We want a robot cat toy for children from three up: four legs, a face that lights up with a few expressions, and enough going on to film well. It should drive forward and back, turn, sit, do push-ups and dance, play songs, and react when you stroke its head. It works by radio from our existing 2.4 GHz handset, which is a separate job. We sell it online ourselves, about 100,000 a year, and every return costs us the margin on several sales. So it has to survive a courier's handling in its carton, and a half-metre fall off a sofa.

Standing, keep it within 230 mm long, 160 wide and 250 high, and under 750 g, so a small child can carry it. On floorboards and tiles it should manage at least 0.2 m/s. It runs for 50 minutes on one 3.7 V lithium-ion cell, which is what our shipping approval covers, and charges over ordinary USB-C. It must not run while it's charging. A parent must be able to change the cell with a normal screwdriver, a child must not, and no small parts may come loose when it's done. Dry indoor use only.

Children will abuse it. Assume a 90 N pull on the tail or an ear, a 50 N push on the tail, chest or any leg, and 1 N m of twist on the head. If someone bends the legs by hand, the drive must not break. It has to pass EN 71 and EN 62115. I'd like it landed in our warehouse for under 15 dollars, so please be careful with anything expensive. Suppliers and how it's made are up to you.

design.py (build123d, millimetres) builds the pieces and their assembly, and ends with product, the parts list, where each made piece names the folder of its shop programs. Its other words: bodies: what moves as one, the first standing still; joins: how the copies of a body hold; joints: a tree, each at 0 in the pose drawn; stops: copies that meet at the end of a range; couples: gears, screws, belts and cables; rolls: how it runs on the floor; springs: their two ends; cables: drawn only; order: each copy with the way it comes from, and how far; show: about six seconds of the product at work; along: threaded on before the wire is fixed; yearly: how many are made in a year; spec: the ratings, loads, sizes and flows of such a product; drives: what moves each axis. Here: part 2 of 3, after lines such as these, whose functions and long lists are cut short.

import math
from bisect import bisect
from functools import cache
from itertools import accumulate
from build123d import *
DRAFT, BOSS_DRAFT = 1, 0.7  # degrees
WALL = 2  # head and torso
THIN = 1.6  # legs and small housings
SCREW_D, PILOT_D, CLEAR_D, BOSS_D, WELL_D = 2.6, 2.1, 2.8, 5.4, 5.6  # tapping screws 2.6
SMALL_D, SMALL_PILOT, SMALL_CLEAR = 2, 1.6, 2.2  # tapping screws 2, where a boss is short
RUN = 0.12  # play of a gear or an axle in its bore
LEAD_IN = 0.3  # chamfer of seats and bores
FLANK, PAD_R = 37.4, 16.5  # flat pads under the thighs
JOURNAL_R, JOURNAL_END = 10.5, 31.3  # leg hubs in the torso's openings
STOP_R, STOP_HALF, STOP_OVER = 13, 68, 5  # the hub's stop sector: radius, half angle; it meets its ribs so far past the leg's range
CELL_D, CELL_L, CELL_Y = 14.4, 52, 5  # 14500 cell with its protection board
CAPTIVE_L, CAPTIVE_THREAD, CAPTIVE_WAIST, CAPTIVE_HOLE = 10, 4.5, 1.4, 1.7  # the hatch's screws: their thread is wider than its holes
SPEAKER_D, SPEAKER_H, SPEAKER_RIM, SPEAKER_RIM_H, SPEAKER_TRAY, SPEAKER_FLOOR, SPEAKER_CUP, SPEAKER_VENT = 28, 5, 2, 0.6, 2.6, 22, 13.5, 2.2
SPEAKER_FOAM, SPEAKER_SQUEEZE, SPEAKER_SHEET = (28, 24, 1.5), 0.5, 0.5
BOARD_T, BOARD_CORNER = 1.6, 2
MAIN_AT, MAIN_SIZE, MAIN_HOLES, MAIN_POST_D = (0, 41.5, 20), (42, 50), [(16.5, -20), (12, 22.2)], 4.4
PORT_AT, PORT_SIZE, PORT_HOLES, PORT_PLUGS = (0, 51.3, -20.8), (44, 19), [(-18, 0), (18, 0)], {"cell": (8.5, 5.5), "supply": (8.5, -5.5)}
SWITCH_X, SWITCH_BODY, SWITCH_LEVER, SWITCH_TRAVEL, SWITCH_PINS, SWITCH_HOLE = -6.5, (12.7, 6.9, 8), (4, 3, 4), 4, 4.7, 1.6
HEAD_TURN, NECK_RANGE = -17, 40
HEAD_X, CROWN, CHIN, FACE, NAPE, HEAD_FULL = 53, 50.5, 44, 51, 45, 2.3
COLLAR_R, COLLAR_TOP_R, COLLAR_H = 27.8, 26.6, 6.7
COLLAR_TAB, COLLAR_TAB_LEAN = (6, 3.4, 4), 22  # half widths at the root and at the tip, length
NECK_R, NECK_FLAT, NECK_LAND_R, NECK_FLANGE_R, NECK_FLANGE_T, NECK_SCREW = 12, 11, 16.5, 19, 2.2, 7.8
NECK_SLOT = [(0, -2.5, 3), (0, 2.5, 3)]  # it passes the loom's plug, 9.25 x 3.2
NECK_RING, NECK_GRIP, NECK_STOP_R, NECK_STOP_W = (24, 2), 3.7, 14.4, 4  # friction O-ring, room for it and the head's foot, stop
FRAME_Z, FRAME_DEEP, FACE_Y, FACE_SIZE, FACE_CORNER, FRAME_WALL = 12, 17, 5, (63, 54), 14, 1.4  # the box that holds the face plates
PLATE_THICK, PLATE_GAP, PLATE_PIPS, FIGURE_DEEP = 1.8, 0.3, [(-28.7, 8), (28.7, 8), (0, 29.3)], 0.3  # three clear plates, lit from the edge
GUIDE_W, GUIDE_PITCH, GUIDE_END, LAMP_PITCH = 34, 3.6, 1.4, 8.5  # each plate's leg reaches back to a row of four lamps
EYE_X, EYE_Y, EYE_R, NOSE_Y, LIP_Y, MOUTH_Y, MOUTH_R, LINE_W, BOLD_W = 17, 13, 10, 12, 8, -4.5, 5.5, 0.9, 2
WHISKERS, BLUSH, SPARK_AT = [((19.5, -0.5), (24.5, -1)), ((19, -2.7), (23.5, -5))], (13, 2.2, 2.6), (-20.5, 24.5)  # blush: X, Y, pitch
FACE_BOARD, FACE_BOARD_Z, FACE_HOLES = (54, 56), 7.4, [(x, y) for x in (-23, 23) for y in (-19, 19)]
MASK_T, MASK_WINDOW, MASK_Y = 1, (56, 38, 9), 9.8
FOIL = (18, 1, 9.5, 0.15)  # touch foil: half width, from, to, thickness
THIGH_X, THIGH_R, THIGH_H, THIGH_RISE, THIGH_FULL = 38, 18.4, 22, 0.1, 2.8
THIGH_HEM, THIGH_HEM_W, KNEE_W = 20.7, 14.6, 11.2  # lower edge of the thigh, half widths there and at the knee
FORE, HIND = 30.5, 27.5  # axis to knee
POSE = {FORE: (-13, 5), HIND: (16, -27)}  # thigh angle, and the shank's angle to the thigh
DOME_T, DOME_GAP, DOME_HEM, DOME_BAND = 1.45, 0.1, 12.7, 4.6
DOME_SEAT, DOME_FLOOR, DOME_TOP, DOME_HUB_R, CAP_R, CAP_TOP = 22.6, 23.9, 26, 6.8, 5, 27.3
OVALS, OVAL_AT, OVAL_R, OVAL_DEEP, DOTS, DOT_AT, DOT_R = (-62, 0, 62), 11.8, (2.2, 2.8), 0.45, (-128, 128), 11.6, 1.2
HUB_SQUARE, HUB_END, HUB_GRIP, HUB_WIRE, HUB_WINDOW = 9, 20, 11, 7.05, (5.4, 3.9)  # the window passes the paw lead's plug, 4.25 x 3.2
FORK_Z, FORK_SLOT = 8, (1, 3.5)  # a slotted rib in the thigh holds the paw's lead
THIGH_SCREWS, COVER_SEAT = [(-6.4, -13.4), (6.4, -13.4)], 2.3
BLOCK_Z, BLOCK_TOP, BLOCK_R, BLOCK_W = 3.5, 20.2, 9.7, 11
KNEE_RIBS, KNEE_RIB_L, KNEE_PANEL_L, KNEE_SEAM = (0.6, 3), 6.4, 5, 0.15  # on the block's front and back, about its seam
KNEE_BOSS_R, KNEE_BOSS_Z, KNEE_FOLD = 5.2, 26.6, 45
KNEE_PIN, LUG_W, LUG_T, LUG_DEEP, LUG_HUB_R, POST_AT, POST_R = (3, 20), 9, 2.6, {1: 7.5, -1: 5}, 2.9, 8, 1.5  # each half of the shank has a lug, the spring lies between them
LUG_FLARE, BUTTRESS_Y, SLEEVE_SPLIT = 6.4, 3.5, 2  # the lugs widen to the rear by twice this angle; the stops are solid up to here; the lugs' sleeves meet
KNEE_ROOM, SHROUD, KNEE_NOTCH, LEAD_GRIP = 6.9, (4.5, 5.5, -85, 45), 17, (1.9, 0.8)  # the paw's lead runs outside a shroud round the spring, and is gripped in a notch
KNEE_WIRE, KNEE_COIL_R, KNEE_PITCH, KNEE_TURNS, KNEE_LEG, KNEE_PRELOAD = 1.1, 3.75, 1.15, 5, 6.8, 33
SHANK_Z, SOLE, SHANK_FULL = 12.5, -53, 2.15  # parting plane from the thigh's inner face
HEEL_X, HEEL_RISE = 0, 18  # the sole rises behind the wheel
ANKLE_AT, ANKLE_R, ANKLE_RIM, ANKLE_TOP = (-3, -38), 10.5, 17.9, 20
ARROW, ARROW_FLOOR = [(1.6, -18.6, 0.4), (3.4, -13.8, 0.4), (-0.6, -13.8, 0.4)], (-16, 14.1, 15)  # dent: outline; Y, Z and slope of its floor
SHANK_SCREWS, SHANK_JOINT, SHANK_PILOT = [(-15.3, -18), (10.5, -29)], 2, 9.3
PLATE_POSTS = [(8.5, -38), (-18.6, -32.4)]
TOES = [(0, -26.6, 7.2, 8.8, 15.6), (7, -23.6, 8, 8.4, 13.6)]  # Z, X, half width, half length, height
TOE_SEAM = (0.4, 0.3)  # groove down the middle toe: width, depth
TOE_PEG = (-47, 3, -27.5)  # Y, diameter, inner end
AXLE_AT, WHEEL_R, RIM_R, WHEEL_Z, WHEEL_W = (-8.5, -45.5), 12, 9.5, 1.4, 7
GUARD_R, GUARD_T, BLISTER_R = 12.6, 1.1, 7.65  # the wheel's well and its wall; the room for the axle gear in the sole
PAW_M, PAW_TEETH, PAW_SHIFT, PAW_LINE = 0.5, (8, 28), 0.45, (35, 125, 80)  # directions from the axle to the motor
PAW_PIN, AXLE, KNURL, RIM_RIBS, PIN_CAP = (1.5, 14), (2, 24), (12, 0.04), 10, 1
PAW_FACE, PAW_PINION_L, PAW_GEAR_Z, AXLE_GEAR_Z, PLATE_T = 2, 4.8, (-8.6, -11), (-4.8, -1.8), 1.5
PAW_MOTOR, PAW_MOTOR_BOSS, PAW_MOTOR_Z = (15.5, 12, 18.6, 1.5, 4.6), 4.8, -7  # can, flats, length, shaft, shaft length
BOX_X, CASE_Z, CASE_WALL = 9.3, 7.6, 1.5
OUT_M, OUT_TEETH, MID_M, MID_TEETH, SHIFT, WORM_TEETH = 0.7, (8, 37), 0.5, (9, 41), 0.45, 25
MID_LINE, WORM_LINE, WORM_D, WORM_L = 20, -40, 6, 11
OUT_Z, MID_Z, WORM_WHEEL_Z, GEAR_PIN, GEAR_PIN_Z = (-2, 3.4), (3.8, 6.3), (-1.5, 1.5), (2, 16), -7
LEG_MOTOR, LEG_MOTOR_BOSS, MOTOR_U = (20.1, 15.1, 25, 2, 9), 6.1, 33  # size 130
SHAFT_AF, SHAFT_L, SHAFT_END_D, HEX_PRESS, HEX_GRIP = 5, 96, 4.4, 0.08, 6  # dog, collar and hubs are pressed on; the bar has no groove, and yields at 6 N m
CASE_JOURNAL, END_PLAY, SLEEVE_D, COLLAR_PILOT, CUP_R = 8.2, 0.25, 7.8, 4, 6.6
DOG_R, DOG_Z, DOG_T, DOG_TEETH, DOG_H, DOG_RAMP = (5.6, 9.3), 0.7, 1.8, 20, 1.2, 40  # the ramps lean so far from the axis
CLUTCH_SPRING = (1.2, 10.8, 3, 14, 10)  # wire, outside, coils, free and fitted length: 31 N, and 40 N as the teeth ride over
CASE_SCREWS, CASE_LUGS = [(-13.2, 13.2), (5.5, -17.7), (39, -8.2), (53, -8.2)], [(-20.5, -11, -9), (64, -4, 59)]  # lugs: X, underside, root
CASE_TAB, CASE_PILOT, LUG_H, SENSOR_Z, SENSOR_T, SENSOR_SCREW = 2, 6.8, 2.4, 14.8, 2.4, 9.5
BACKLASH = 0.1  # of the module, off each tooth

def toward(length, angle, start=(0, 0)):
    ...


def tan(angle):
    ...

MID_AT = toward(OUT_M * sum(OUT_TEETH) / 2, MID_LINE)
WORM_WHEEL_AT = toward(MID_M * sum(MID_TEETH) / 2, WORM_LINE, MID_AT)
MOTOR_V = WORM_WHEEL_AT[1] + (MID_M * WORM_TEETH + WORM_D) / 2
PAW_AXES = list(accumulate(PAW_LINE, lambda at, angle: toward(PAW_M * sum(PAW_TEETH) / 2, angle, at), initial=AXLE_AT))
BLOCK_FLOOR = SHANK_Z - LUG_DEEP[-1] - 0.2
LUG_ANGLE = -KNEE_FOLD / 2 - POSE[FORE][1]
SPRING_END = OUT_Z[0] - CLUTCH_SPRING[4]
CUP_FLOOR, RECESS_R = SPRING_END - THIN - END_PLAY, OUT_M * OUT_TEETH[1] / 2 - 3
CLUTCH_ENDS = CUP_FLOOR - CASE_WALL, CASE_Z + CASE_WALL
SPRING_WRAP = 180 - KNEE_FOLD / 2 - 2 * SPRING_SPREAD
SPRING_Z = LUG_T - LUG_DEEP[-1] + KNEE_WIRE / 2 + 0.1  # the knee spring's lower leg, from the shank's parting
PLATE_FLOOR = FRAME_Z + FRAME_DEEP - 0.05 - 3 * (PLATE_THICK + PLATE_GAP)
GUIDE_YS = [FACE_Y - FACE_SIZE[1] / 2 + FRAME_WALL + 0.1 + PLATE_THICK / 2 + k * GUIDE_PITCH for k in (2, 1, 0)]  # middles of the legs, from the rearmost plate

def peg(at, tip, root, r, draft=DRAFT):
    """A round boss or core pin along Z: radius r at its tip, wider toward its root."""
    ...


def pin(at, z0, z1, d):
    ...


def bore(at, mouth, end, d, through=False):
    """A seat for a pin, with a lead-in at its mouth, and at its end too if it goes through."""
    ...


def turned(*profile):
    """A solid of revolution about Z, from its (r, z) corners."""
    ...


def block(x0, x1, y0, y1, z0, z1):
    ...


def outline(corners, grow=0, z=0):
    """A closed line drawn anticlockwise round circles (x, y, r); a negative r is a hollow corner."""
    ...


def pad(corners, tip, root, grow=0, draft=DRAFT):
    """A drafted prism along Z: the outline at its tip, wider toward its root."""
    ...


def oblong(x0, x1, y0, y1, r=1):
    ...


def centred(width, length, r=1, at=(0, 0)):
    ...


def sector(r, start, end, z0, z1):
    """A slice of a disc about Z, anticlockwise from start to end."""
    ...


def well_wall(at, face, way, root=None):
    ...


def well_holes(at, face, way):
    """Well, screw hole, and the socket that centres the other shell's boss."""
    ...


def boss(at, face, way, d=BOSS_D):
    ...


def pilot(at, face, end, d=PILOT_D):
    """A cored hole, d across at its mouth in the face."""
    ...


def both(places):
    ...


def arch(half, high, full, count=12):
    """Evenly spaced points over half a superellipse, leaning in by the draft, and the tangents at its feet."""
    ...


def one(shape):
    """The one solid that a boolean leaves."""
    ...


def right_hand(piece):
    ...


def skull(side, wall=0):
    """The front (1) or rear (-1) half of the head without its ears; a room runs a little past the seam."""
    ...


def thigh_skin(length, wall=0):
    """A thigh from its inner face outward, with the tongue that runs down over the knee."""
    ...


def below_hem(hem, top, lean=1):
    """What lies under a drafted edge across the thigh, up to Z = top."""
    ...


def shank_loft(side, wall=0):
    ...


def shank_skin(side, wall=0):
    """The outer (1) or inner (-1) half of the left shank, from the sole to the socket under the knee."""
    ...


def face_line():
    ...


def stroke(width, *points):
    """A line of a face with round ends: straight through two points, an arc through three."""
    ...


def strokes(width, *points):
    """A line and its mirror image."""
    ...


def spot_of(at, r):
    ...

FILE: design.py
def muzzle(lip):
    """Nose, whiskers and the two curves of the upper lip."""
    return [stroke(1.3, (-1.2, NOSE_Y), (1.2, NOSE_Y)), *(line for ends in WHISKERS for line in strokes(LINE_W, *ends)), *strokes(LINE_W, (0.1, lip + 0.6), (3.2, lip - 0.8), (6, lip + 0.6))]


def open_mouth():
    chin = (2.4, MOUTH_Y + 1.7)
    tongue = Face(outline([(0, MOUTH_Y + 3, 1.5), (1.2, MOUTH_Y + 7.6, 1.4), (-1.2, MOUTH_Y + 7.6, 1.4)]))
    return [*strokes(LINE_W, (MOUTH_R - 0.6, LIP_Y - 0.5), chin), stroke(LINE_W, (-chin[0], chin[1] + 0.1), (0, MOUTH_Y), (chin[0], chin[1] + 0.1)), tongue]


def blush():
    x, y, pitch = BLUSH
    return [line for k in range(3) for line in strokes(LINE_W, (x + k * pitch, y + 2), (x + k * pitch - 2, y))]


def squeezed_eye(side):
    return [stroke(BOLD_W, (side * (EYE_X - 7), EYE_Y + up * 0.05), (side * (EYE_X + 7), EYE_Y + up * 6.5)) for up in (-1, 1)]


def star_face():
    """Each eye is a disc less four petals, which leaves a ring round a star."""
    eyes = [spot_of((x, EYE_Y), EYE_R).cut(*(spot_of((x, EYE_Y), EYE_R - LINE_W) & spot_of(toward(1.23 * EYE_R, angle, (x, EYE_Y)), 0.82 * EYE_R) for angle in range(45, 360, 90)))
            for x in (-EYE_X, EYE_X)]
    return [*eyes, *muzzle(LIP_Y), *open_mouth(), *(stroke(1.1, toward(1.2, angle, SPARK_AT), toward(3, angle, SPARK_AT)) for angle in (95, 170))]


def wink_face():
    star = Face(outline([(*toward(2.4 if k % 2 else 2.7, 90 + 36 * k, SPARK_AT), -0.3 if k % 2 else 0.6) for k in range(10)]))
    arch_eye = stroke(BOLD_W, (EYE_X - 7.5, EYE_Y - 4.5), (EYE_X, EYE_Y + 6), (EYE_X + 7.5, EYE_Y - 4.5))
    return [*squeezed_eye(-1), arch_eye, star, *muzzle(LIP_Y - 3), spot_of((-3.8, LIP_Y - 1.8), 2.6), *blush()]


def laugh_face():
    return [*squeezed_eye(-1), *squeezed_eye(1), *muzzle(LIP_Y), *open_mouth(), *blush()]


def plate_back(k):
    return PLATE_FLOOR + PLATE_GAP + k * (PLATE_THICK + PLATE_GAP)


def face_plate(k, figure):
    """The kth plate from the back. A facet turns the lamps' light from its leg into it, and only the frosted figure in its back lets it out; the figure's mint, pink and yellow ink is left off."""
    back, y, half = plate_back(k), GUIDE_YS[k], PLATE_THICK / 2
    front = back + PLATE_THICK
    with BuildPart() as plate:
        add(one(pad(face_line(), front, back, -FRAME_WALL - 0.1) & block(-50, 50, y - half, 50, 0, 50)))
        add(pad(centred(GUIDE_W, PLATE_THICK, 0.4, (0, y)), back, FACE_BOARD_Z + GUIDE_END, 0, -BOSS_DRAFT))
        add([pin(at, back - PLATE_GAP, back, 1.6) for at in PLATE_PIPS])
        with BuildSketch(Plane.YZ):
            Polygon((y - half - 1, back - 0.7), (y + half + 0.7, front + 1), (y - half - 1, front + 1), align=None)
        extrude(amount=FACE_SIZE[0], both=True, mode=Mode.SUBTRACT)
        with BuildSketch(Plane.XY.offset(back)):
            add(figure)
        extrude(amount=FIGURE_DEEP, dir=(0, 0, 1), mode=Mode.SUBTRACT)
    return plate.part


def make_wink_plate():
    return face_plate(0, wink_face())


def make_laugh_plate():
    return face_plate(1, laugh_face())


def make_star_plate():
    return face_plate(2, star_face())


def mask_window():
    return centred(*MASK_WINDOW, (0, MASK_Y))


def make_face_mask():
    """It shuts the plates in, and hides their edges."""
    with BuildPart() as mask:
        add(pad(face_line(), 0, MASK_T, 0, 0))
        add(pad(mask_window(), -1, MASK_T + 1, 0, 0), mode=Mode.SUBTRACT)
    return mask.part


def make_touch_foil():
    half, z0, z1, thick = FOIL
    with BuildPart() as foil:
        add(one(skull(1, WALL + 0.02) & block(-half, half, CROWN - 15, CROWN, z0, z1)))
        add(skull(1, WALL + 0.02 + thick), mode=Mode.SUBTRACT)
    return foil.part


def neck_flat(play=0):
    return pad(oblong(-20, 20, -20, -NECK_FLAT - play), COLLAR_H + play, -5)


def make_collar():
    """Z up the neck from the torso's deck; the tab hangs at -Y."""
    root, tip, long = COLLAR_TAB
    with BuildPart() as collar:
        with BuildSketch(Plane.XZ):
            top = COLLAR_H - 0.2  # the head turns on a raised land round the post
            Polygon((COLLAR_R, 0), (COLLAR_TOP_R, top - 0.3), (COLLAR_TOP_R - 0.4, top), (NECK_LAND_R, top), (NECK_LAND_R - 0.2, COLLAR_H), (0, COLLAR_H),
                    (0, COLLAR_H - THIN), (COLLAR_TOP_R - 1.3, COLLAR_H - THIN), (COLLAR_R - THIN, 0), align=None)
        revolve(axis=Axis.Z)
        with BuildSketch(Plane.XZ):
            flare = long * tan(COLLAR_TAB_LEAN)
            Polygon((COLLAR_R, 0), (COLLAR_R - 1.2, 0), (COLLAR_R - 1.2 + flare, -long), (COLLAR_R + flare, -long), align=None)
        skirt = revolve(axis=Axis.Z, mode=Mode.PRIVATE)
        add(one(skirt & Rot(90, 0, 0) * pad([(-root, 1, 0.1), (-tip, -long - 1, 0.1), (tip, -long - 1, 0.1), (root, 1, 0.1)], 0, 40, 0, 0)))
        add(pin((0, 0), 0, 10, 2 * NECK_R + 0.3).cut(neck_flat(0.15)), mode=Mode.SUBTRACT)
    return collar.part


def make_neck_post():
    """The ends of the gap in its flange are the neck's stops."""
    under, half = COLLAR_H + NECK_GRIP, NECK_STOP_W / 2 + 0.05
    top, screws = under + NECK_FLANGE_T, both([(NECK_SCREW, 0)])
    gap = pad([(0, 0, half), *((*toward(40, 90 + a), half) for a in (-NECK_RANGE, NECK_RANGE))], under, top, 0, 0)
    with BuildPart() as post:
        add(pin((0, 0), under, top, 2 * NECK_FLANGE_R).cut(gap))
        add([pin((0, 0), under, top, 2 * NECK_STOP_R), peg((0, 0), under, 0, NECK_R, -BOSS_DRAFT).cut(neck_flat()), pad(NECK_SLOT, -1.2, 0, 1.2, 0)])
        add(peg((0, 0), THIN, 20, NECK_FLAT - 1.3).cut(*(peg(at, 8, 0, BOSS_D / 2) for at in screws)), mode=Mode.SUBTRACT)
        add([pad(NECK_SLOT, -2, 3, 0, 0), *(pilot(at, 0, 9) for at in screws)], mode=Mode.SUBTRACT)
    return post.part


# ---------------------------------------------------------------- legs

def hub_socket(tip, root, grow=0):
    return pad(centred(HUB_SQUARE, HUB_SQUARE, 0.8), tip, root, grow, BOSS_DRAFT)


def spring_post(length, turn=0):
    """Where the knee spring bears on the left knee block, from the knee."""
    return toward(POST_AT, 90 + POSE[length][1] - POSE[FORE][1] + turn)


def thigh(length):
    """Its square socket is a taper, which the dome's screw draws tight on the hub."""
    knee, seat, (x, y) = (0, -length), BLOCK_Z + THIN, THIGH_SCREWS[1]
    fork = pad(centred(2 * x, 1.1, 0.3, (0, y)), FORK_Z, 30, 0, BOSS_DRAFT).cut(pad(centred(FORK_SLOT[0], 4, 0.3, (0, y)), FORK_Z + FORK_SLOT[1], FORK_Z - 1, 0, 2))
    inside = [hub_socket(HUB_END - HUB_GRIP, 30, 1.5), peg(knee, BLOCK_TOP, 30, LUG_HUB_R + 0.6), *(boss(at, seat, 1) for at in THIGH_SCREWS), *[fork] * (length == FORE)]
    with BuildPart() as shell:
        add(one(thigh_skin(length).cut(below_hem(THIGH_HEM, BLOCK_TOP))))
        add([peg((0, 0), DOME_SEAT, HUB_END + 1, 3.4, 10), peg(knee, KNEE_BOSS_Z, BLOCK_TOP + 1.5, KNEE_BOSS_R - 0.4, 8)])
        add(thigh_skin(length, THIN).cut(*inside), mode=Mode.SUBTRACT)
        add([hub_socket(HUB_END, 5, -0.04), pin((0, 0), HUB_END - 1, 30, CLEAR_D), *(pilot(at, seat, 18) for at in THIGH_SCREWS)], mode=Mode.SUBTRACT)
        add(pilot(knee, BLOCK_TOP, BLOCK_Z + 1.2 + KNEE_PIN[1], KNEE_PIN[0] + 0.16), mode=Mode.SUBTRACT)
    return shell.part


def make_fore_thigh():
    return thigh(FORE)


def make_hind_thigh():
    return thigh(HIND)


def make_thigh_cover():
    with BuildPart() as cover:
        add(one(thigh_skin(HIND, THIN + 0.3) & block(-30, 30, -THIGH_HEM, 30, 0.1, THIN)))
        add([pad(oblong(-BLOCK_W, BLOCK_W, -THIGH_HEM + 0.1, -THIGH_HEM + 1.4, 0.4), BLOCK_Z - 0.05, 1), *(peg(at, BLOCK_Z, 1, WELL_D / 2 + 1.1) for at in THIGH_SCREWS)])
        add([pin((0, 0), -1, 3, 2 * HUB_WIRE + HUB_WINDOW[1] + 1), *(peg(at, COVER_SEAT, -1, WELL_D / 2 - 0.1) for at in THIGH_SCREWS)], mode=Mode.SUBTRACT)
        with Locations(*THIGH_SCREWS):
            Hole(CLEAR_D / 2)
    return cover.part


def dome_recess(grow=0):
    return pin((0, 0), DOME_FLOOR - grow, 35, 2 * (CAP_R + 0.05 + grow))


def dome_hem():
    return below_hem(DOME_HEM, 40, -1)


def make_dome():
    outer = -DOME_GAP - DOME_T
    with BuildSketch(Plane.XY.offset(10)) as marks:
        for angle in OVALS:
            with Locations(Rot(0, 0, angle) * Pos(0, OVAL_AT)):
                Ellipse(*OVAL_R)
        with Locations(*(toward(DOT_AT, 90 + angle) for angle in DOTS)):
            Circle(DOT_R)
    with BuildPart() as dome:
        add(thigh_skin(FORE, outer))
        add(one(thigh_skin(FORE, outer - 0.35) & block(-40, 40, -60, 40, -1, DOME_BAND)))  # band round its rim
        add(peg((0, 0), DOME_TOP, DOME_SEAT - 2, DOME_HUB_R, 22))
        add([thigh_skin(FORE, -DOME_GAP), dome_hem(), peg((0, 0), DOME_SEAT, 15, 3.6, 10), dome_recess(), pin((0, 0), 15, 30, CLEAR_D)], mode=Mode.SUBTRACT)
        add(extrude(marks.sketch, 20, mode=Mode.PRIVATE).cut(thigh_skin(FORE, outer + OVAL_DEEP)), mode=Mode.SUBTRACT)
    return dome.part


def make_dome_cap():
    high = CAP_TOP - DOME_FLOOR
    with BuildPart() as cap:
        with BuildSketch(Plane.XZ):
            Polygon((CAP_R - 1.2, 0), (CAP_R - 0.3, 0), (CAP_R, 0.3), (CAP_R - 0.05, high - 0.3), (CAP_R - 0.5, high + 0.2), (CAP_R - 1.5, high + 0.2), (CAP_R - 1.9, high - 0.1), (0, high),
                    (0, high - 1.1), (CAP_R - 1.3, high - 1.1), align=None)
        revolve(axis=Axis.Z)
    return cap.part


def block_line(length):
    top = length - THIGH_HEM + 5
    return [(0, 0, BLOCK_R - 0.3), (BLOCK_W - 2.3, top, 2), (2.3 - BLOCK_W, top, 2)]


def lug_end(reach, angle):
    """A circle in the flared lug, whose front edge is parallel to angle."""
    return *toward(reach, angle + LUG_FLARE), LUG_W / 2 + reach * math.sin(math.radians(LUG_FLARE))


def knee_slot(length):
    """Where the shank's lug swings; its ends are the knee's stops."""
    stand = LUG_ANGLE + POSE[length][1] - 90
    return pad([(0, 0, LUG_W / 2), *(lug_end(14, stand + a) for a in (0, KNEE_FOLD))], BLOCK_FLOOR, BLOCK_TOP + 1, 0, BOSS_DRAFT)


def past_hem(length):
    """What lies above the thigh's lower edge, seen from the knee."""
    hem = length - THIGH_HEM - 0.1
    return Solid.extrude(Face(Wire.make_polygon([(-30, hem, 0), (-30, hem - 30 * tan(2 * DRAFT), 30), (-30, 40, 30), (-30, 40, 0)])), (60, 0, 0))


def about_seam(corners, below, over):
    """A feature of the knee block, drafted both ways from its seam, where the outer side stands a little proud."""
    return [pad(corners, SHANK_Z, end, grow, -DRAFT) for end, grow in ((below, 0), (over, KNEE_SEAM))]


def knee_hollow(length, wall=THIN):
    return pad(block_line(length), BLOCK_FLOOR + wall - THIN, BLOCK_TOP + 1, -wall - 0.2)


def spring_ramp(length):
    """The spring's lower leg slides down its slope as the shank goes on, and is so wound to its preload; it then bears on the upright foot."""
    land, free = SHANK_Z + SPRING_Z + KNEE_WIRE, KNEE_PRELOAD + 2
    foot = [(*spring_post(length, turn), POST_R - 0.02) for turn in (0, free + 3)]
    top = [(*spring_post(length, turn), POST_R - 0.2) for turn in (free, free + 3)]
    return [pad(foot, land, BLOCK_Z + THIN / 2, 0, BOSS_DRAFT), Solid.make_loft([outline(foot, 0, land), outline(top, 0, BLOCK_TOP - 0.7)], True)]


def knee_block(length):
    hem = length - THIGH_HEM
    (x0, y), (x1, _) = [(x, y + length) for x, y in THIGH_SCREWS]
    buttress = pad(oblong(-20, 20, -20, BUTTRESS_Y), SHANK_Z - 0.3, 0)
    with BuildPart() as knee:
        add(about_seam(block_line(length), BLOCK_Z, BLOCK_TOP))
        add(about_seam(oblong(-BLOCK_W + 0.3, BLOCK_W - 0.3, 4.6, hem + 3, 0.5), BLOCK_Z, BLOCK_TOP))  # step
        add(about_seam(oblong(-BLOCK_W - 0.2, BLOCK_W + 0.2, 4.3, hem - 1, 0.3), SHANK_Z - KNEE_PANEL_L / 2, SHANK_Z + KNEE_PANEL_L / 2))  # panel
        add([half for rib in KNEE_RIBS for half in about_seam(centred(2 * BLOCK_R + 1.7, 1.6, 0.7, (0, rib)), SHANK_Z - KNEE_RIB_L / 2, SHANK_Z + KNEE_RIB_L / 2)])
        add([knee_hollow(length).cut(buttress), past_hem(length), knee_slot(length)], mode=Mode.SUBTRACT)
        add(pad([(x1, y, 3.6), (x0, y, 3.6), (1.8 - BLOCK_W, hem - 1.5, 0.5), (BLOCK_W - 1.8, hem - 1.5, 0.5)], BLOCK_Z, BLOCK_Z + THIN, 0, 0))  # tab in the thigh
        add(spring_ramp(length))
        add([bore((0, 0), BLOCK_FLOOR, BLOCK_Z + 1, KNEE_PIN[0] - 0.04), *(pin((x, y), 0, 10, CLEAR_D) for x in (x0, x1))], mode=Mode.SUBTRACT)
    return knee.part


def make_left_fore_knee_block():
    return knee_block(FORE)


def make_right_fore_knee_block():
    return right_hand(knee_block(FORE))


def make_left_hind_knee_block():
    return knee_block(HIND)


def make_right_hind_knee_block():
    return right_hand(knee_block(HIND))


def knee_spring_ends():
    """Where each leg leaves the coil, and which way; the legs lie evenly about X, as fitted in the standing leg."""
    ends = [(180 - SPRING_WRAP / 2, 0, -90), (180 + SPRING_WRAP / 2, KNEE_PITCH * (KNEE_TURNS + SPRING_WRAP / 360), 90)]
    return [(Vector(*toward(KNEE_COIL_R, angle), z), Vector(*toward(1, angle + turn))) for angle, z, turn in ends]


def knee_spring_tips():
    return [at + along * KNEE_LEG for at, along in knee_spring_ends()]


def make_left_knee_spring():
    with BuildPart() as spring:
        add(pin((0, 0), -KNEE_WIRE / 2, knee_spring_tips()[1].Z + KNEE_WIRE / 2, 2 * KNEE_COIL_R + KNEE_WIRE))
        Hole(KNEE_COIL_R - KNEE_WIRE / 2)
        add([Solid.make_cylinder(KNEE_WIRE / 2 - 0.02, KNEE_LEG, Plane(at, z_dir=along)) for at, along in knee_spring_ends()])
    return spring.part


def make_right_knee_spring():
    """Wound left-handed, so that here too the lower leg bears on the block."""
    return right_hand(make_left_knee_spring())


def motor_can(size, z0, z1, play=0):
    return one(pin((0, 0), z0, z1, size[0] + 2 * play) & block(-20, 20, -size[1] / 2 - play, size[1] / 2 + play, z0, z1))


PAW_MOTOR_AT = Pos(*PAW_AXES[3]) * Rot(0, 0, PAW_LINE[2] - 90)


def shank_notches(side):
    """Openings at the parting: the toes' peg, and the wheel's well and the lead's notch (1) or the room for the axle gear (-1)."""
    toes = Pos(0, TOE_PEG[0], 0) * Rot(0, -90, 0) * pin((0, 0), 25, 35, TOE_PEG[1] + 0.1)
    if side < 0:
        return [toes, peg(AXLE_AT, AXLE_GEAR_Z[0] - 0.5, 1, BLISTER_R)]
    lead = Rot(0, 0, LUG_ANGLE + KNEE_NOTCH) * pad(centred(LEAD_GRIP[0], 4.6, 0.4, (0, -BLOCK_R - 1)), LEAD_GRIP[1], -1)
    return [toes, peg(AXLE_AT, WHEEL_Z + WHEEL_W + 0.6, -1, GUARD_R), lead]


def lug_line(reach=BLOCK_R - 0.7):
    return [(0, 0, LUG_W / 2), lug_end(reach, LUG_ANGLE - 90)]


def knee_pocket(side, grow=0):
    """The room between the two lugs; it leaves a wall along each edge of them."""
    floor = side * (LUG_DEEP[side] - LUG_T + grow)
    room = peg((0, 0), floor, -side, BLOCK_R - 0.1 + grow) & pad(lug_line(), floor, -side, grow - THIN - 0.1)
    return one(peg((0, 0), floor, -side, KNEE_ROOM + grow).fuse(room))


def knee_neck(side):
    """The channel that one half of the shank sends up into the knee block; its floor is that half's lug."""
    neck = pad(lug_line(), 0, side * LUG_DEEP[side], -0.02, -BOSS_DRAFT)
    return one(neck.cut(knee_pocket(side)))


def knee_sleeve(side):
    return peg((0, 0), SLEEVE_SPLIT + side * 0.05, side * (LUG_DEEP[side] - 1), LUG_HUB_R - 0.1, BOSS_DRAFT)


def knee_bore(side):
    return peg((0, 0), side * (LUG_DEEP[side] + 0.1), SLEEVE_SPLIT - side, KNEE_PIN[0] / 2 + 0.05, BOSS_DRAFT)


def knee_braces(side):
    """They lead a lug's load into the side wall."""
    return [Rot(0, 0, LUG_ANGLE) * pad(centred(1.3, 6.4, 0.4, (x, -BLOCK_R - 3.6)), 2.6 if side > 0 else -0.5, side * 25, 0, BOSS_DRAFT) for x in (1 - LUG_W / 2, LUG_W / 2 + 0.6)]


def shroud():
    """The outer lug's cheek, and the wall on it that keeps the paw's lead off the spring."""
    inner, outer, start, end = SHROUD
    face = LUG_DEEP[1] - LUG_T
    wall = peg((0, 0), face, 0, outer, -BOSS_DRAFT).cut(peg((0, 0), face, -1, inner - 0.06, BOSS_DRAFT)) & sector(2 * outer, start, end, 0, face)
    return [peg((0, 0), face, LUG_DEEP[1], outer, -BOSS_DRAFT), one(wall)]


def ankle(wall=0):
    """The round cushion on the paw's outer side."""
    sag = ANKLE_TOP - ANKLE_RIM
    ball = (ANKLE_R ** 2 + sag ** 2) / (2 * sag)
    return one(Pos(*ANKLE_AT, ANKLE_TOP - ball) * Rot(0, 90, 0) * Solid.make_sphere(ball - wall) & peg(ANKLE_AT, ANKLE_TOP + 1, 12 - wall, ANKLE_R - wall, 5))

def outer_shank():
    back = PAW_MOTOR_Z + PAW_MOTOR[2] + 0.05
    y, z, slope = ARROW_FLOOR
    arrow = pad(ARROW, 10, 20) & Plane((0, y, z), x_dir=(1, 0, 0), z_dir=(0.1, tan(slope), 1)) * block(-9, 9, -9, 9, 0, 9)
    guard = peg(AXLE_AT, 0, 25, GUARD_R + GUARD_T + 0.15, BOSS_DRAFT).cut(peg(AXLE_AT, -1, 25, GUARD_R + 0.2, -DRAFT), peg(PAW_AXES[2], PIN_CAP + 0.1, -1, 1.95))  # between wheel and motor
    inside = [*(boss(at, SHANK_JOINT, 1) for at in SHANK_SCREWS), *(boss(at, 0, 1, 3) for at in PLATE_POSTS), boss(PAW_AXES[3], back, 1, 7), guard, *knee_braces(1)]
    with BuildPart() as shell:
        add(shank_skin(1))
        add([ankle(), knee_neck(1), *shroud(), knee_sleeve(1), pad([(*toward(r, LUG_ANGLE - 90), POST_R) for r in (POST_AT, BLOCK_R + 1)], LUG_DEEP[1] - LUG_T - KNEE_WIRE - 1.5, LUG_DEEP[1] - 1, 0, BOSS_DRAFT)])  # the last is the spring's post
        add(shank_skin(1, THIN).fuse(ankle(THIN)).cut(*inside, boss(AXLE_AT, WHEEL_Z + WHEEL_W + 0.6, 1, 4.6)), mode=Mode.SUBTRACT)
        add([*shank_notches(1), one(arrow), knee_bore(1)], mode=Mode.SUBTRACT)
        add(peg(AXLE_AT, WHEEL_Z + WHEEL_W + 0.3, WHEEL_Z + WHEEL_W + 1, 2.2))  # thrust face
        add([*(pilot(at, SHANK_JOINT, SHANK_PILOT) for at in SHANK_SCREWS), peg(AXLE_AT, AXLE[1] / 2 + 3, 0, AXLE[0] / 2 + 0.02, BOSS_DRAFT), pin(PAW_AXES[3], 0, back + 2.6, PAW_MOTOR_BOSS - 0.2)], mode=Mode.SUBTRACT)
        add(bore(AXLE_AT, WHEEL_Z + WHEEL_W + 0.3, AXLE[1] / 2 - 2.4, AXLE[0] + 2 * RUN), mode=Mode.SUBTRACT)
    return shell.part


def inner_shank():
    ribs = [*(centred(4, 4.4, 0.6, (side * (PAW_MOTOR[0] / 2 - 0.7), 0)) for side in (-1, 1)), centred(9, 2.6, 0.6, (0, PAW_MOTOR[1] / 2 + 0.1))]  # cradle of the motor
    cradles = [PAW_MOTOR_AT * pad(rib, PAW_MOTOR_Z + 3, -25) for rib in ribs]
    inside = [*(well_wall(at, SHANK_JOINT, -1) for at in SHANK_SCREWS), *(boss(at, -PLATE_T, -1, 3) for at in PLATE_POSTS), *cradles, *knee_braces(-1),
              boss(AXLE_AT, PAW_GEAR_Z[0] - 0.4, -1, 4.4), *(boss(at, z - 0.15, -1, 3.1) for at, z in zip(PAW_AXES[1:], PAW_GEAR_Z))]
    with BuildPart() as shell:
        add(shank_skin(-1))
        add([knee_neck(-1), knee_sleeve(-1), peg(AXLE_AT, AXLE_GEAR_Z[0] - 0.5 - 1.3, 0, BLISTER_R + 1.2)])  # the last is a blister in the sole, over the axle gear
        add(shank_skin(-1, THIN).cut(*inside), mode=Mode.SUBTRACT)
        add([well_wall(at, SHANK_JOINT, -1, -2) for at in SHANK_SCREWS])
        add([bore((0, 0), -LUG_DEEP[-1], 0.5 - LUG_DEEP[-1], KNEE_PIN[0] + 0.14), knee_bore(-1), *(hole for at in SHANK_SCREWS for hole in well_holes(at, SHANK_JOINT, -1))], mode=Mode.SUBTRACT)
        add(bore(AXLE_AT, PAW_GEAR_Z[0] - 0.4, -AXLE[1] / 2 - 0.2, AXLE[0] + RUN), mode=Mode.SUBTRACT)
        add([bore(at, z - 0.15, -PAW_PIN[1], PAW_PIN[0] - 0.02) for at, z in zip(PAW_AXES[1:], PAW_GEAR_Z)], mode=Mode.SUBTRACT)
        add([PAW_MOTOR_AT * motor_can(PAW_MOTOR, PAW_MOTOR_Z, 0, 0.05), *shank_notches(-1)], mode=Mode.SUBTRACT)
    return shell.part


def make_left_outer_shank():
    return outer_shank()


def make_right_outer_shank():
    return right_hand(outer_shank())


def make_left_inner_shank():
    return inner_shank()


def make_right_inner_shank():
    return right_hand(inner_shank())


def toe(z, x, half_width, half_length, high):
    rim = arch(1, 1, 2.7, 16)[0][:8]
    rings = [(p.X, SOLE + 1 + (high - 1) * p.Y) for p in rim]
    plane = lambda y: Plane((x, y, z), x_dir=(1, 0, 0), z_dir=(0, 1, 0))
    return Solid.make_loft([Wire.make_ellipse(half_length * size, half_width * size, plane(y)) for size, y in [(0.97, SOLE - 1.5), *rings]])


def toe_lobes():
    sole = Plane((0, SOLE - 0.3, 0), x_dir=(0, 0, 1), z_dir=(tan(DRAFT), 1, 0))
    (z, x, *sizes), (wide, deep) = TOES[0], TOE_SEAM
    seam = block(-50, x, SOLE - 1, 0, -wide / 2, wide / 2).cut(toe(z, x, *(size - deep for size in sizes)))
    return one(toe(*TOES[0]).cut(seam).fuse(*(toe(*lobe) for lobe in both(TOES[1:]))).cut(sole * block(-50, 50, -50, 50, 0, -10)))


def toe_seat():
    return one(shank_loft(1, -0.05).fuse(shank_loft(-1, -0.05)))


def toe_peg():
    return Pos(0, TOE_PEG[0], 0) * Rot(0, -90, 0) * pin((0, 0), -TOE_PEG[2], 32, TOE_PEG[1])


def make_toes():
    with BuildPart() as toes:
        add(toe_lobes())
        add(toe_seat(), mode=Mode.SUBTRACT)
        add(toe_peg())
    return toes.part


# ---------------------------------------------------------------- drives

def teeth(module, count, shift, z0, z1, thinner=BACKLASH):
    """An involute spur gear of 20 degrees, with a tooth on +X."""
    pitch = module * count / 2
    base, root = pitch * math.cos(math.radians(20)), pitch - (1.25 - shift) * module
    tip = pitch + (1 + shift - 0.2 * (shift > 0)) * module
    involute = lambda a: math.degrees(math.tan(a) - a)
    half = lambda r: math.degrees((math.pi / 2 + 2 * shift * tan(20) - thinner) / count) + involute(math.radians(20)) - involute(math.acos(min(base / r, 1)))
    low = max(base, root) if base > root + 0.05 else root
    edges = []
    for k in range(count):
        at = lambda r, side, step=0: Vector(*toward(r, (k + step) * 360 / count + side * half(r)), z0)
        for side in (-1, 1):
            edges.append(Edge.make_three_point_arc(*(at(r, side) for r in (low, (low + tip) / 2, tip))))
            if low > root:
                edges.append(Edge.make_line(at(root, side), at(low, side)))
        edges += [Edge.make_line(at(tip, -1), at(tip, 1)), Edge.make_line(at(root, 1), at(root, -1, 1))]
    return Solid.extrude(Face(Wire(edges)), (0, 0, z1 - z0))


def hexagon(flats, z0, z1, wider=0):
    """A hexagon with a corner on X, wider across the flats at z0."""
    return Solid.make_loft([Wire.make_polygon([(*toward(size / math.sqrt(3), 60 * k), z) for k in range(6)]) for size, z in ((flats + wider, z0), (flats, z1))], True)


def hex_seat(mouth, end):
    """A press fit on the cross shaft: a lead-in, a drafted length, and the grip, which has no draft."""
    way, tight = math.copysign(1, end - mouth), SHAFT_AF - HEX_PRESS
    lead, grip = mouth + way, end - way * HEX_GRIP
    wider = 2 * abs(grip - lead) * tan(BOSS_DRAFT - 0.1)
    return [hexagon(tight + wider, mouth, lead, 0.5), hexagon(tight, lead, grip, wider), hexagon(tight, grip, end)]


def dog_teeth(turn, z, way, outer):
    """Pointed face teeth of the safety clutch, which always drop back into mesh; greased, they push the gear back against its spring and ride over at 0.5 N m."""
    lean, half = math.degrees(DOG_H * tan(DOG_RAMP) / sum(DOG_R)), 90 / DOG_TEETH - 0.05
    flank = lambda a, wide, z, r0, r1: Wire.make_polygon([(*toward(r, a + s * wide), z) for r, s in ((r0, -1), (r1, -1), (r1, 1), (r0, 1))])
    places = [turn + 360 * k / DOG_TEETH for k in range(DOG_TEETH)]
    return [Solid.make_loft([flank(a, half + lean, z, DOG_R[0], outer), flank(a, half - lean * 0.92, z + way * (DOG_H - 0.05), DOG_R[0] + 0.2, outer - 0.3)], True) for a in places]


def make_output_gear():
    """It turns and slides on the dog's sleeve and rim."""
    floor = DOG_Z - DOG_H
    with BuildPart() as gear:
        add(teeth(OUT_M, OUT_TEETH[1], -SHIFT, *OUT_Z))
        add(peg((0, 0), floor, OUT_Z[1] + 1, RECESS_R), mode=Mode.SUBTRACT)
        add(dog_teeth(180 / DOG_TEETH, floor, 1, RECESS_R + 1.1))
        add(bore((0, 0), OUT_Z[0], floor, SLEEVE_D + 0.2, True), mode=Mode.SUBTRACT)
    return gear.part


def make_clutch_dog():
    """Pressed on the cross shaft; its outer end is the journal in the case."""
    tip = SPRING_END + COLLAR_PILOT + END_PLAY
    with BuildPart() as dog:
        add([pin((0, 0), DOG_Z, DOG_Z + DOG_T, 2 * RECESS_R - 0.2), peg((0, 0), CASE_Z - END_PLAY, DOG_Z + DOG_T, 4.8), pin((0, 0), DOG_Z, CLUTCH_ENDS[1], CASE_JOURNAL)])
        add([peg((0, 0), tip, DOG_Z, SLEEVE_D / 2 - 0.05, BOSS_DRAFT), *dog_teeth(0, DOG_Z, -1, DOG_R[1])])
        add([*hex_seat(CLUTCH_ENDS[1], DOG_Z - 2), hexagon(SHAFT_AF - HEX_PRESS, tip, DOG_Z - 2, 0.2)], mode=Mode.SUBTRACT)
    return dog.part


def make_clutch_spring():
    wire, outside, _, _, fitted = CLUTCH_SPRING
    with BuildPart() as spring:
        add(pin((0, 0), 0, fitted, outside))
        Hole(outside / 2 - wire)
    return spring.part


def make_spring_collar():
    """Pressed on the cross shaft, in a jig that sets the spring's length."""
    with BuildPart() as collar:
        add([pin((0, 0), SPRING_END - THIN, SPRING_END, 2 * CUP_R - 1.2), peg((0, 0), SPRING_END + COLLAR_PILOT, SPRING_END, SLEEVE_D / 2 + 0.05), pin((0, 0), CLUTCH_ENDS[0], SPRING_END, CASE_JOURNAL)])
        add(hex_seat(SPRING_END + COLLAR_PILOT, CLUTCH_ENDS[0]), mode=Mode.SUBTRACT)
    return collar.part


def make_middle_gear():
    with BuildPart() as gear:
        add([teeth(OUT_M, OUT_TEETH[0], SHIFT, OUT_Z[0] - 0.4, MID_Z[0]), teeth(MID_M, MID_TEETH[1], -SHIFT, *MID_Z)])
        add(bore((0, 0), OUT_Z[0] - 0.4, MID_Z[1], GEAR_PIN[0] + RUN, True), mode=Mode.SUBTRACT)
    return gear.part


def make_worm_wheel():
    with BuildPart() as gear:
        add([teeth(MID_M, WORM_TEETH, 0, *WORM_WHEEL_Z, 1.4 * BACKLASH), teeth(MID_M, MID_TEETH[0], SHIFT, WORM_WHEEL_Z[1], MID_Z[1])])
        add(bore((0, 0), WORM_WHEEL_Z[0], MID_Z[1], GEAR_PIN[0] + RUN, True), mode=Mode.SUBTRACT)
    return gear.part


def make_worm():
    """One right-handed start; the groove crosses +X at whole leads."""
    lead, r = math.pi * MID_M, WORM_D / 2
    half = lambda at: lead / 4 + MID_M * BACKLASH / 2 + (at - r) * tan(20)
    low, high = r - 1.25 * MID_M, r + MID_M + 0.2
    groove = Solid.sweep(Face(Wire.make_polygon([(x, 0, s * half(x)) for x, s in ((low, -1), (high, -1), (high, 1), (low, 1))])), Edge.make_helix(lead, lead, r), is_frenet=True)
    with BuildPart() as worm:
        add(Rot(0, 0, 90) * pin((0, 0), 0, WORM_L, WORM_D + 2 * MID_M))
        for k in range(-1, math.ceil(WORM_L / lead) + 1):
            add(Pos(0, 0, k * lead) * groove, mode=Mode.SUBTRACT)
        Hole(LEG_MOTOR[3] / 2 - 0.02)
    return worm.part


def make_cross_shaft():
    with BuildPart() as shaft:
        with BuildSketch():
            RegularPolygon(SHAFT_AF / 2, 6, major_radius=False)
        extrude(amount=SHAFT_L / 2, both=True)
        end, r = SHAFT_L / 2, SHAFT_END_D / 2
        add(turned((0, -end), (r, -end), (r + 1, 1 - end), (r + 1, end - 1), (r, end), (0, end)), mode=Mode.INTERSECT)  # chamfers
    return shaft.part


def make_leg_hub():
    """Its sector lies behind the torso's wall, which keeps the leg on, and is the leg's end stop."""
    face, back, foot, end = -0.3, FLANK - THIGH_X - WALL - 0.5, JOURNAL_END - THIGH_X, SHAFT_L / 2 - THIGH_X
    with BuildPart() as hub:
        add([peg((0, 0), foot, face, JOURNAL_R, -0.5), one(peg((0, 0), foot, back, STOP_R, -DRAFT) & sector(2 * STOP_R, 90 - STOP_HALF, 90 + STOP_HALF, foot, back))])
        add(peg((0, 0), face - THIN, foot - 1, JOURNAL_R - 1.3, BOSS_DRAFT), mode=Mode.SUBTRACT)
        add([peg((0, 0), -8, face - THIN, HUB_SQUARE / 2), hub_socket(HUB_END - 0.5, face, -0.02)])
        add(pad(centred(HUB_SQUARE, HUB_SQUARE, 0.8), HUB_END, HUB_END - 0.5, -0.52, 45))  # lead-in
        add(hex_seat(-8, end), mode=Mode.SUBTRACT)
        add([pilot((0, 0), HUB_END, end + 1.5), pad(centred(*HUB_WINDOW, 1, (0, -HUB_WIRE)), face - THIN - 0.1, face + 0.1, 0, 9)], mode=Mode.SUBTRACT)
    return hub.part


def case_line():
    """The gearbox's outer wall."""
    out, mid, low = OUT_M * OUT_TEETH[1] / 2 + 1 + CASE_WALL, MID_M * MID_TEETH[1] / 2 + 1.2 + CASE_WALL, MID_M * WORM_TEETH / 2 + 1 + CASE_WALL
    bottom, top, end = MOTOR_V - LEG_MOTOR[0] / 2 - 0.1 - CASE_WALL, MOTOR_V + LEG_MOTOR[0] / 2 + 0.1 + CASE_WALL, MOTOR_U + LEG_MOTOR[2] + 0.1 + CASE_WALL
    return [(0, 0, out), (14.5, -13, -3.5), (*WORM_WHEEL_AT, low), (36, bottom - 2.5, -2.5), (end - 2.2, bottom + 2.2, 2.2), (end - 2.2, top - 2.2, 2.2), (*MID_AT, mid)]


def case_room(side, grow=0):
    """The room for the gears and the motor in one half, and for the clutch spring in the inner one."""
    room = pad(case_line(), side * (CASE_Z + grow), -side, grow - CASE_WALL - 0.05, BOSS_DRAFT)
    return room.fuse(peg((0, 0), CUP_FLOOR - grow, -1, CUP_R + grow)) if side < 0 else room


def case_notches():
    """Half holes at the parting: the motor's terminals, and the screws of the two lugs."""
    tabs = pad(centred(5, LEG_MOTOR[0] - 4, 0.5, (MOTOR_U + LEG_MOTOR[2] + 1, MOTOR_V)), -3.3, 3.3, 0, 0)
    return [tabs, *(Pos(u, v, 0) * Rot(90, 0, 0) * pin((0, 0), -LUG_H - 1, 1, CLEAR_D) for u, v, _ in CASE_LUGS)]


def case_half(side):
    top, pin_end = side * (CASE_Z + CASE_WALL), GEAR_PIN_Z + GEAR_PIN[1] * (side > 0)
    seats = (MID_Z[1], MID_Z[1]) if side > 0 else (OUT_Z[0] - 0.4, WORM_WHEEL_Z[0])
    bulkhead = pad(oblong(MOTOR_U - 1.4, MOTOR_U - 0.1, MOTOR_V - 15, MOTOR_V + 15, 0.3), 0, side * 12, 0, BOSS_DRAFT)
    guard = peg((0, 0), OUT_Z[0] - DOG_H - 0.6, -9, 11, BOSS_DRAFT).cut(peg((0, 0), -10, 0, 9.8, BOSS_DRAFT))  # it keeps the sliding output gear in its pinion
    roots = [(x * 0.8, y * 0.8) if x < MOTOR_U else (x, y + 3) for x, y in CASE_SCREWS]
    with BuildPart() as half:
        add(pad(case_line(), top, 0, 0, BOSS_DRAFT))
        add([pad([(*at, BOSS_D / 2), (*root, BOSS_D / 2 - 0.6)], CASE_TAB if side > 0 else -CASE_PILOT - 1.2, 0) for at, root in zip(CASE_SCREWS, roots)])
        add([pad(oblong(min(u - 3, root), max(u + 3, root), v, v + LUG_H, 0.3), side * 3.6, 0, -0.05, BOSS_DRAFT) for u, v, root in CASE_LUGS])
        if side > 0:
            add([peg(at, pin_end + 1.2, CASE_Z, 2.2) for at in (MID_AT, WORM_WHEEL_AT)] + [peg((0, y), SENSOR_Z, CASE_Z, BOSS_D / 2) for y in (-SENSOR_SCREW, SENSOR_SCREW)])
        else:
            add(peg((0, 0), CLUTCH_ENDS[0], -CASE_Z, CUP_R + CASE_WALL))
            add(pad(oblong(MID_AT[0] - 1, MID_AT[0] + 1, MID_AT[1], MAIN_AT[2] - 0.05, 0.4), 0, -6, 0, -BOSS_DRAFT))  # the main board rests on the hip's
        add(case_room(side).cut(bulkhead, *[guard] * (side < 0), *(boss(at, z + side * 0.15, side, 4.2) for at, z in zip((MID_AT, WORM_WHEEL_AT), seats))), mode=Mode.SUBTRACT)
        add([bore((0, 0), CASE_Z if side > 0 else CUP_FLOOR, side * 20, CASE_JOURNAL + 0.2), *case_notches()], mode=Mode.SUBTRACT)
        add([bore(at, z + side * 0.15, pin_end, GEAR_PIN[0] + (0.04 if side > 0 else -0.03)) for at, z in zip((MID_AT, WORM_WHEEL_AT), seats)], mode=Mode.SUBTRACT)
        add(Pos(0, MOTOR_V, 0) * Rot(0, 90, 0) * pin((0, 0), MOTOR_U - 2, MOTOR_U + 1, LEG_MOTOR_BOSS + 0.1), mode=Mode.SUBTRACT)
        add([pin(at, -1, 10, CLEAR_D) if side > 0 else pilot(at, 0, -CASE_PILOT) for at in CASE_SCREWS], mode=Mode.SUBTRACT)
        if side > 0:
            add([pilot((0, y), SENSOR_Z, CASE_Z + 1) for y in (-SENSOR_SCREW, SENSOR_SCREW)], mode=Mode.SUBTRACT)
    return half.part


def make_outer_gear_case():
    return case_half(1)


def make_inner_gear_case():
    return case_half(-1)


def make_paw_gear():
    with BuildPart() as gear:
        add([teeth(PAW_M, PAW_TEETH[1], -PAW_SHIFT, 0, PAW_FACE), teeth(PAW_M, PAW_TEETH[0], PAW_SHIFT, PAW_FACE, PAW_FACE + PAW_PINION_L)])
        add(bore((0, 0), 0, PAW_FACE + PAW_PINION_L, PAW_PIN[0] + RUN, True), mode=Mode.SUBTRACT)
    return gear.part


def make_axle_gear():
    with BuildPart() as gear:
        add(teeth(PAW_M, PAW_TEETH[1], -PAW_SHIFT, *AXLE_GEAR_Z))
        add(bore((0, 0), *AXLE_GEAR_Z, AXLE[0] - 0.02, True), mode=Mode.SUBTRACT)
    return gear.part


def make_motor_pinion():
    with BuildPart() as gear:
        add(teeth(PAW_M, PAW_TEETH[0], PAW_SHIFT, 0, 3))
        add(bore((0, 0), 3, -1, PAW_MOTOR[3] - 0.04), mode=Mode.SUBTRACT)
    return gear.part


def gear_plate():
    """The wall between the gears and the wheel's well. Its blind bores carry and shut in the gear pins; a boss keeps the second gear down."""
    mouths = (-PLATE_T, PAW_GEAR_Z[1] + PAW_FACE + PAW_PINION_L + 0.15)
    wall = pin(AXLE_AT, -PLATE_T, 0, 2 * (GUARD_R + GUARD_T)) & block(-40, 40, SOLE + THIN + 0.15, 0, -5, 5) & Pos(HEEL_X, SOLE) * Rot(0, 0, HEEL_RISE) * block(-60, 60, THIN + 0.15, 60, -5, 5)
    with BuildPart() as plate:
        add([one(wall), pin(AXLE_AT, -PLATE_T, 0, 2 * BLISTER_R - 0.1)])
        add(pad([(*AXLE_AT, 3), (*PLATE_POSTS[0], 2.5), (*PAW_AXES[2], 2.9), (*PLATE_POSTS[1], 2.3)], -PLATE_T, 0, 0, 0))
        add([peg(PAW_AXES[2], mouths[1], -PLATE_T, 1.8), *(peg(at, PIN_CAP, 0, 1.8) for at in PAW_AXES[1:3])])
        add([bore(AXLE_AT, -PLATE_T, 1, AXLE[0] + 0.4), *(bore(at, z, 0.15, PAW_PIN[0] + 0.05) for at, z in zip(PAW_AXES[1:], mouths))], mode=Mode.SUBTRACT)
    return plate.part


def make_left_gear_plate():
    return gear_plate()


def make_right_gear_plate():
    return right_hand(gear_plate())


def make_wheel():
    with BuildPart() as wheel:
        with BuildSketch(Plane.XZ):
            Polygon((0, 0), (2.4, 0), (2.5, WHEEL_W - 2), (RIM_R - 1.4, WHEEL_W - 2), (RIM_R - 1.3, 0), (RIM_R, 0), (RIM_R, WHEEL_W - LEAD_IN), (RIM_R - LEAD_IN, WHEEL_W),
                    (RIM_R - 1.3, WHEEL_W), (RIM_R - 1.5, WHEEL_W - 0.5), (2.6, WHEEL_W - 0.5), (2.4, WHEEL_W), (0, WHEEL_W), align=None)
        revolve(axis=Axis.Z)
        add(bore((0, 0), 0, WHEEL_W + 1, AXLE[0] - 0.02), mode=Mode.SUBTRACT)
        add([pin(toward(RIM_R - 0.3, 360 * (k + 0.5) / RIM_RIBS), 0, WHEEL_W - 0.7, 1.2) for k in range(RIM_RIBS)])  # they bite into the tyre
        with PolarLocations(RIM_R * 0.56, 5):
            Hole(2.2)  # leaves five spokes
    return wheel.part


def make_tyre():
    with BuildPart() as tyre:
        add(pin((0, 0), 0, WHEEL_W, 2 * WHEEL_R))
        fillet(tyre.edges().filter_by(GeomType.CIRCLE), 1.2)
        Hole(RIM_R - 0.25)  # stretched on to its rim
    return tyre.part


def make_roller():
    with BuildPart() as roller:
        add(pin((0, 0), 0, WHEEL_W, 2 * WHEEL_R))
        fillet(roller.edges().filter_by(GeomType.CIRCLE), 1.2)
        add(one(peg((0, 0), WHEEL_W - 1.8, -1, WHEEL_R - 2).cut(peg((0, 0), -1, WHEEL_W, 2.4))), mode=Mode.SUBTRACT)
        add(bore((0, 0), 0, WHEEL_W, AXLE[0] - 0.02, True), mode=Mode.SUBTRACT)
    return roller.part


# ---------------------------------------------------------------- boards and bought parts

def board(size, holes, hole_d, pins=()):
    with BuildPart() as blank:
        with BuildSketch():
            RectangleRounded(*size, BOARD_CORNER)
            with Locations(*holes):
                Circle(hole_d / 2, mode=Mode.SUBTRACT)
            for at in pins:
                with Locations(at):
                    Circle(SWITCH_HOLE / 2, mode=Mode.SUBTRACT)
        extrude(amount=BOARD_T)
    return blank.part


def make_main_board():
    return board(MAIN_SIZE, MAIN_HOLES, SMALL_CLEAR)


def make_port_board():
    return board(PORT_SIZE, PORT_HOLES, SMALL_CLEAR, [(SWITCH_X + k * SWITCH_PINS, 0) for k in (-1, 0, 1)])


def make_face_board():
    return board(FACE_BOARD, FACE_HOLES, SMALL_CLEAR)


def make_screw(d, length):
    """Pan-head tapping screw with a cross recess."""
    head, high = 0.945 * d, 0.83 * d
    with BuildPart() as screw:
        with BuildSketch(Plane.XZ):
            Polygon((0, -length), (0.1 * d, -length), (d / 2, 0.8 * d - length), (d / 2, 0), (head, 0), (head, 0.48 * d), (0.64 * d, high), (0, high), align=None)
        revolve(axis=Axis.Z)
        add([block(-x, x, -y, y, high / 2, d) for x, y in ((d / 2, d / 9), (d / 9, d / 2))], mode=Mode.SUBTRACT)
    return screw.part


def make_captive_screw():
    with BuildPart() as screw:
        add(make_screw(SMALL_D, CAPTIVE_L))
        add(pin((0, 0), CAPTIVE_THREAD - CAPTIVE_L, 0, 2 * SMALL_D).cut(pin((0, 0), -CAPTIVE_L, 0, CAPTIVE_WAIST)), mode=Mode.SUBTRACT)
    return screw.part


def make_clip(groove, outside, thick):
    """E-clip DIN 6799, open toward +X."""
    throat, mouth = 0.42 * groove, 0.47 * groove
    with BuildPart() as clip:
        with BuildSketch():
            Circle(outside / 2)
            Circle(groove / 2, mode=Mode.SUBTRACT)
            Polygon((0, -throat), (groove / 3, -throat), (outside / 2, -mouth), (outside / 2, mouth), (groove / 3, throat), (0, throat), align=None, mode=Mode.SUBTRACT)
        extrude(amount=thick)
    return clip.part


def make_axle():
    ridges, proud = KNURL
    with BuildPart() as axle:
        add(Pos(0, 0, -AXLE[1] / 2) * make_dowel(*AXLE))
        for z0, z1 in (AXLE_GEAR_Z, (WHEEL_Z, WHEEL_Z + WHEEL_W)):
            with BuildSketch(Plane.XY.offset(z0 + LEAD_IN)):
                Polygon(*(toward(AXLE[0] / 2 + proud * (-1) ** k, 180 * k / ridges) for k in range(2 * ridges)), align=None)
            extrude(amount=z1 - z0 - 2 * LEAD_IN)
    return axle.part


def make_dowel(d, length):
    with BuildPart() as dowel:
        add(pin((0, 0), 0, length, d))
        chamfer(dowel.edges().filter_by(GeomType.CIRCLE), d / 10)
    return dowel.part


def make_motor(size, boss_d):
    """Flat-sided brushed motor: its face on Z = 0, its terminals behind."""
    with BuildPart() as motor:
        add(motor_can(size, -size[2], 0))
        fillet(motor.faces().sort_by(Axis.Z)[-1].edges(), 0.6)
        add([pin((0, 0), 0, 1.4, boss_d), pin((0, 0), -size[2] - 1.4, 0, boss_d - 0.3)])
        with Locations(*both([(size[0] * 0.33, 0, -size[2] - 1)])):
            Box(0.4, 1.8, 2)
        add(pin((0, 0), -3, 2, size[3] + 0.04), mode=Mode.SUBTRACT)
    return motor.part


def make_motor_shaft(size):
    with BuildPart() as shaft:
        add(pin((0, 0), -2.9, size[4], size[3]))
        chamfer(shaft.edges().group_by(Axis.Z)[-1], 0.2)
    return shaft.part


def make_sensor():
    with BuildPart() as sensor:
        add([pad(centred(12, 12), 0, SENSOR_T, 0, 0), pad([(0, -SENSOR_SCREW, 2.8), (0, SENSOR_SCREW, 2.8)], 0, SENSOR_T, 0, 0), block(6, 8, -2.5, 2.5, 1, 1.4)])
        Hole(3.85)
        with Locations((0, -SENSOR_SCREW), (0, SENSOR_SCREW)):
            Hole(CLEAR_D / 2)
    return sensor.part


def make_sensor_rotor():
    with BuildPart() as rotor:
        add(pin((0, 0), 0, SENSOR_T, 7.6))
        add(hexagon(SHAFT_AF + 0.01, -1, 5), mode=Mode.SUBTRACT)
    return rotor.part


def make_speaker_basket():
    a, b, g = SPEAKER_D / 2 - SPEAKER_RIM - 0.8, SPEAKER_FLOOR / 2, -SPEAKER_RIM_H
    with BuildPart() as basket:
        with BuildSketch(Plane.XZ):  # 0.5 mm sheet, pressed to a tray with a flat rim
            with BuildLine():
                Polyline((0, -SPEAKER_TRAY), (b, -SPEAKER_TRAY), (a, g), (SPEAKER_D / 2, g), (SPEAKER_D / 2, g - 0.5), (a + 0.5, g - 0.5), (b + 0.4, -SPEAKER_TRAY - 0.5), (0, -SPEAKER_TRAY - 0.5), close=True)
            make_face()
        revolve(axis=Axis.Z)
        with PolarLocations((SPEAKER_CUP + SPEAKER_FLOOR) / 4, 6):
            Cylinder(SPEAKER_VENT / 2, 100, mode=Mode.SUBTRACT)
        with Locations((0, 0, -SPEAKER_H)):
            Cylinder(SPEAKER_CUP / 2, SPEAKER_H - SPEAKER_TRAY, align=(Align.CENTER, Align.CENTER, Align.MIN))  # the magnet in its cup
        fillet(basket.edges().group_by(Axis.Z)[0], 0.5)
    return basket.part


def make_speaker_cone():
    a, g, c = SPEAKER_D / 2 - SPEAKER_RIM, -SPEAKER_RIM_H, SPEAKER_CUP * 0.36
    roll, low = 0.07 * SPEAKER_D, -SPEAKER_TRAY + 0.6
    with BuildPart() as cone:
        with BuildSketch(Plane.XZ):  # rim, roll, cone and dome: one curve drawn twice, 0.25 mm apart
            with BuildLine():
                for up in (0, 0.25):
                    Line((a - 0.02, g + up), (a - 0.8, g + up))
                    ThreePointArc((a - 0.8, g + up), (a - 0.8 - roll / 2, g + up + 0.1 * roll), (a - 0.8 - roll, g + up))
                    Line((a - 0.8 - roll, g + up), (c, low + up))
                    ThreePointArc((c, low + up), (c / 2, low + up + 0.19 * c), (0, low + up + 0.25 * c))
                Line((a - 0.02, g), (a - 0.02, g + 0.25))
                Line((0, low + 0.25 * c), (0, low + 0.25 * c + 0.25))
            make_face()
        revolve(axis=Axis.Z)
    return cone.part


def make_speaker_gasket():
    with BuildPart() as gasket:
        Cylinder(SPEAKER_D / 2, SPEAKER_RIM_H, align=(Align.CENTER, Align.CENTER, Align.MAX))
        Cylinder(SPEAKER_D / 2 - SPEAKER_RIM, SPEAKER_RIM_H, align=(Align.CENTER, Align.CENTER, Align.MAX), mode=Mode.SUBTRACT)
    return gasket.part


def make_speaker_foam():
    outside, inside, thick = SPEAKER_FOAM
    with BuildPart() as foam:
        add(pin((0, 0), 0, thick, outside))
        Hole(inside / 2)
    return foam.part


def make_speaker_terminals():
    wide = (SPEAKER_FLOOR - SPEAKER_CUP) / 2 - 0.6
    with BuildPart() as terminals:
        with Locations((0, -(SPEAKER_FLOOR + SPEAKER_CUP) / 4, -SPEAKER_TRAY - 0.5)):
            Box(SPEAKER_CUP * 0.38, wide, 0.6, align=(Align.CENTER, Align.CENTER, Align.MAX))
        with Locations((-SPEAKER_CUP * 0.1, -(SPEAKER_FLOOR + SPEAKER_CUP) / 4, -SPEAKER_TRAY - 1.1), (SPEAKER_CUP * 0.1, -(SPEAKER_FLOOR + SPEAKER_CUP) / 4, -SPEAKER_TRAY - 1.1)):
            Cylinder(min(wide, SPEAKER_CUP * 0.2) * 0.4, 0.2, align=(Align.CENTER, Align.CENTER, Align.MAX))  # solder
    return terminals.part


def make_cell():
    with BuildPart() as cell:
        add(pin((0, 0), -CELL_L / 2, CELL_L / 2, CELL_D))
        fillet(cell.edges().filter_by(GeomType.CIRCLE), 1.5)
    return cell.part
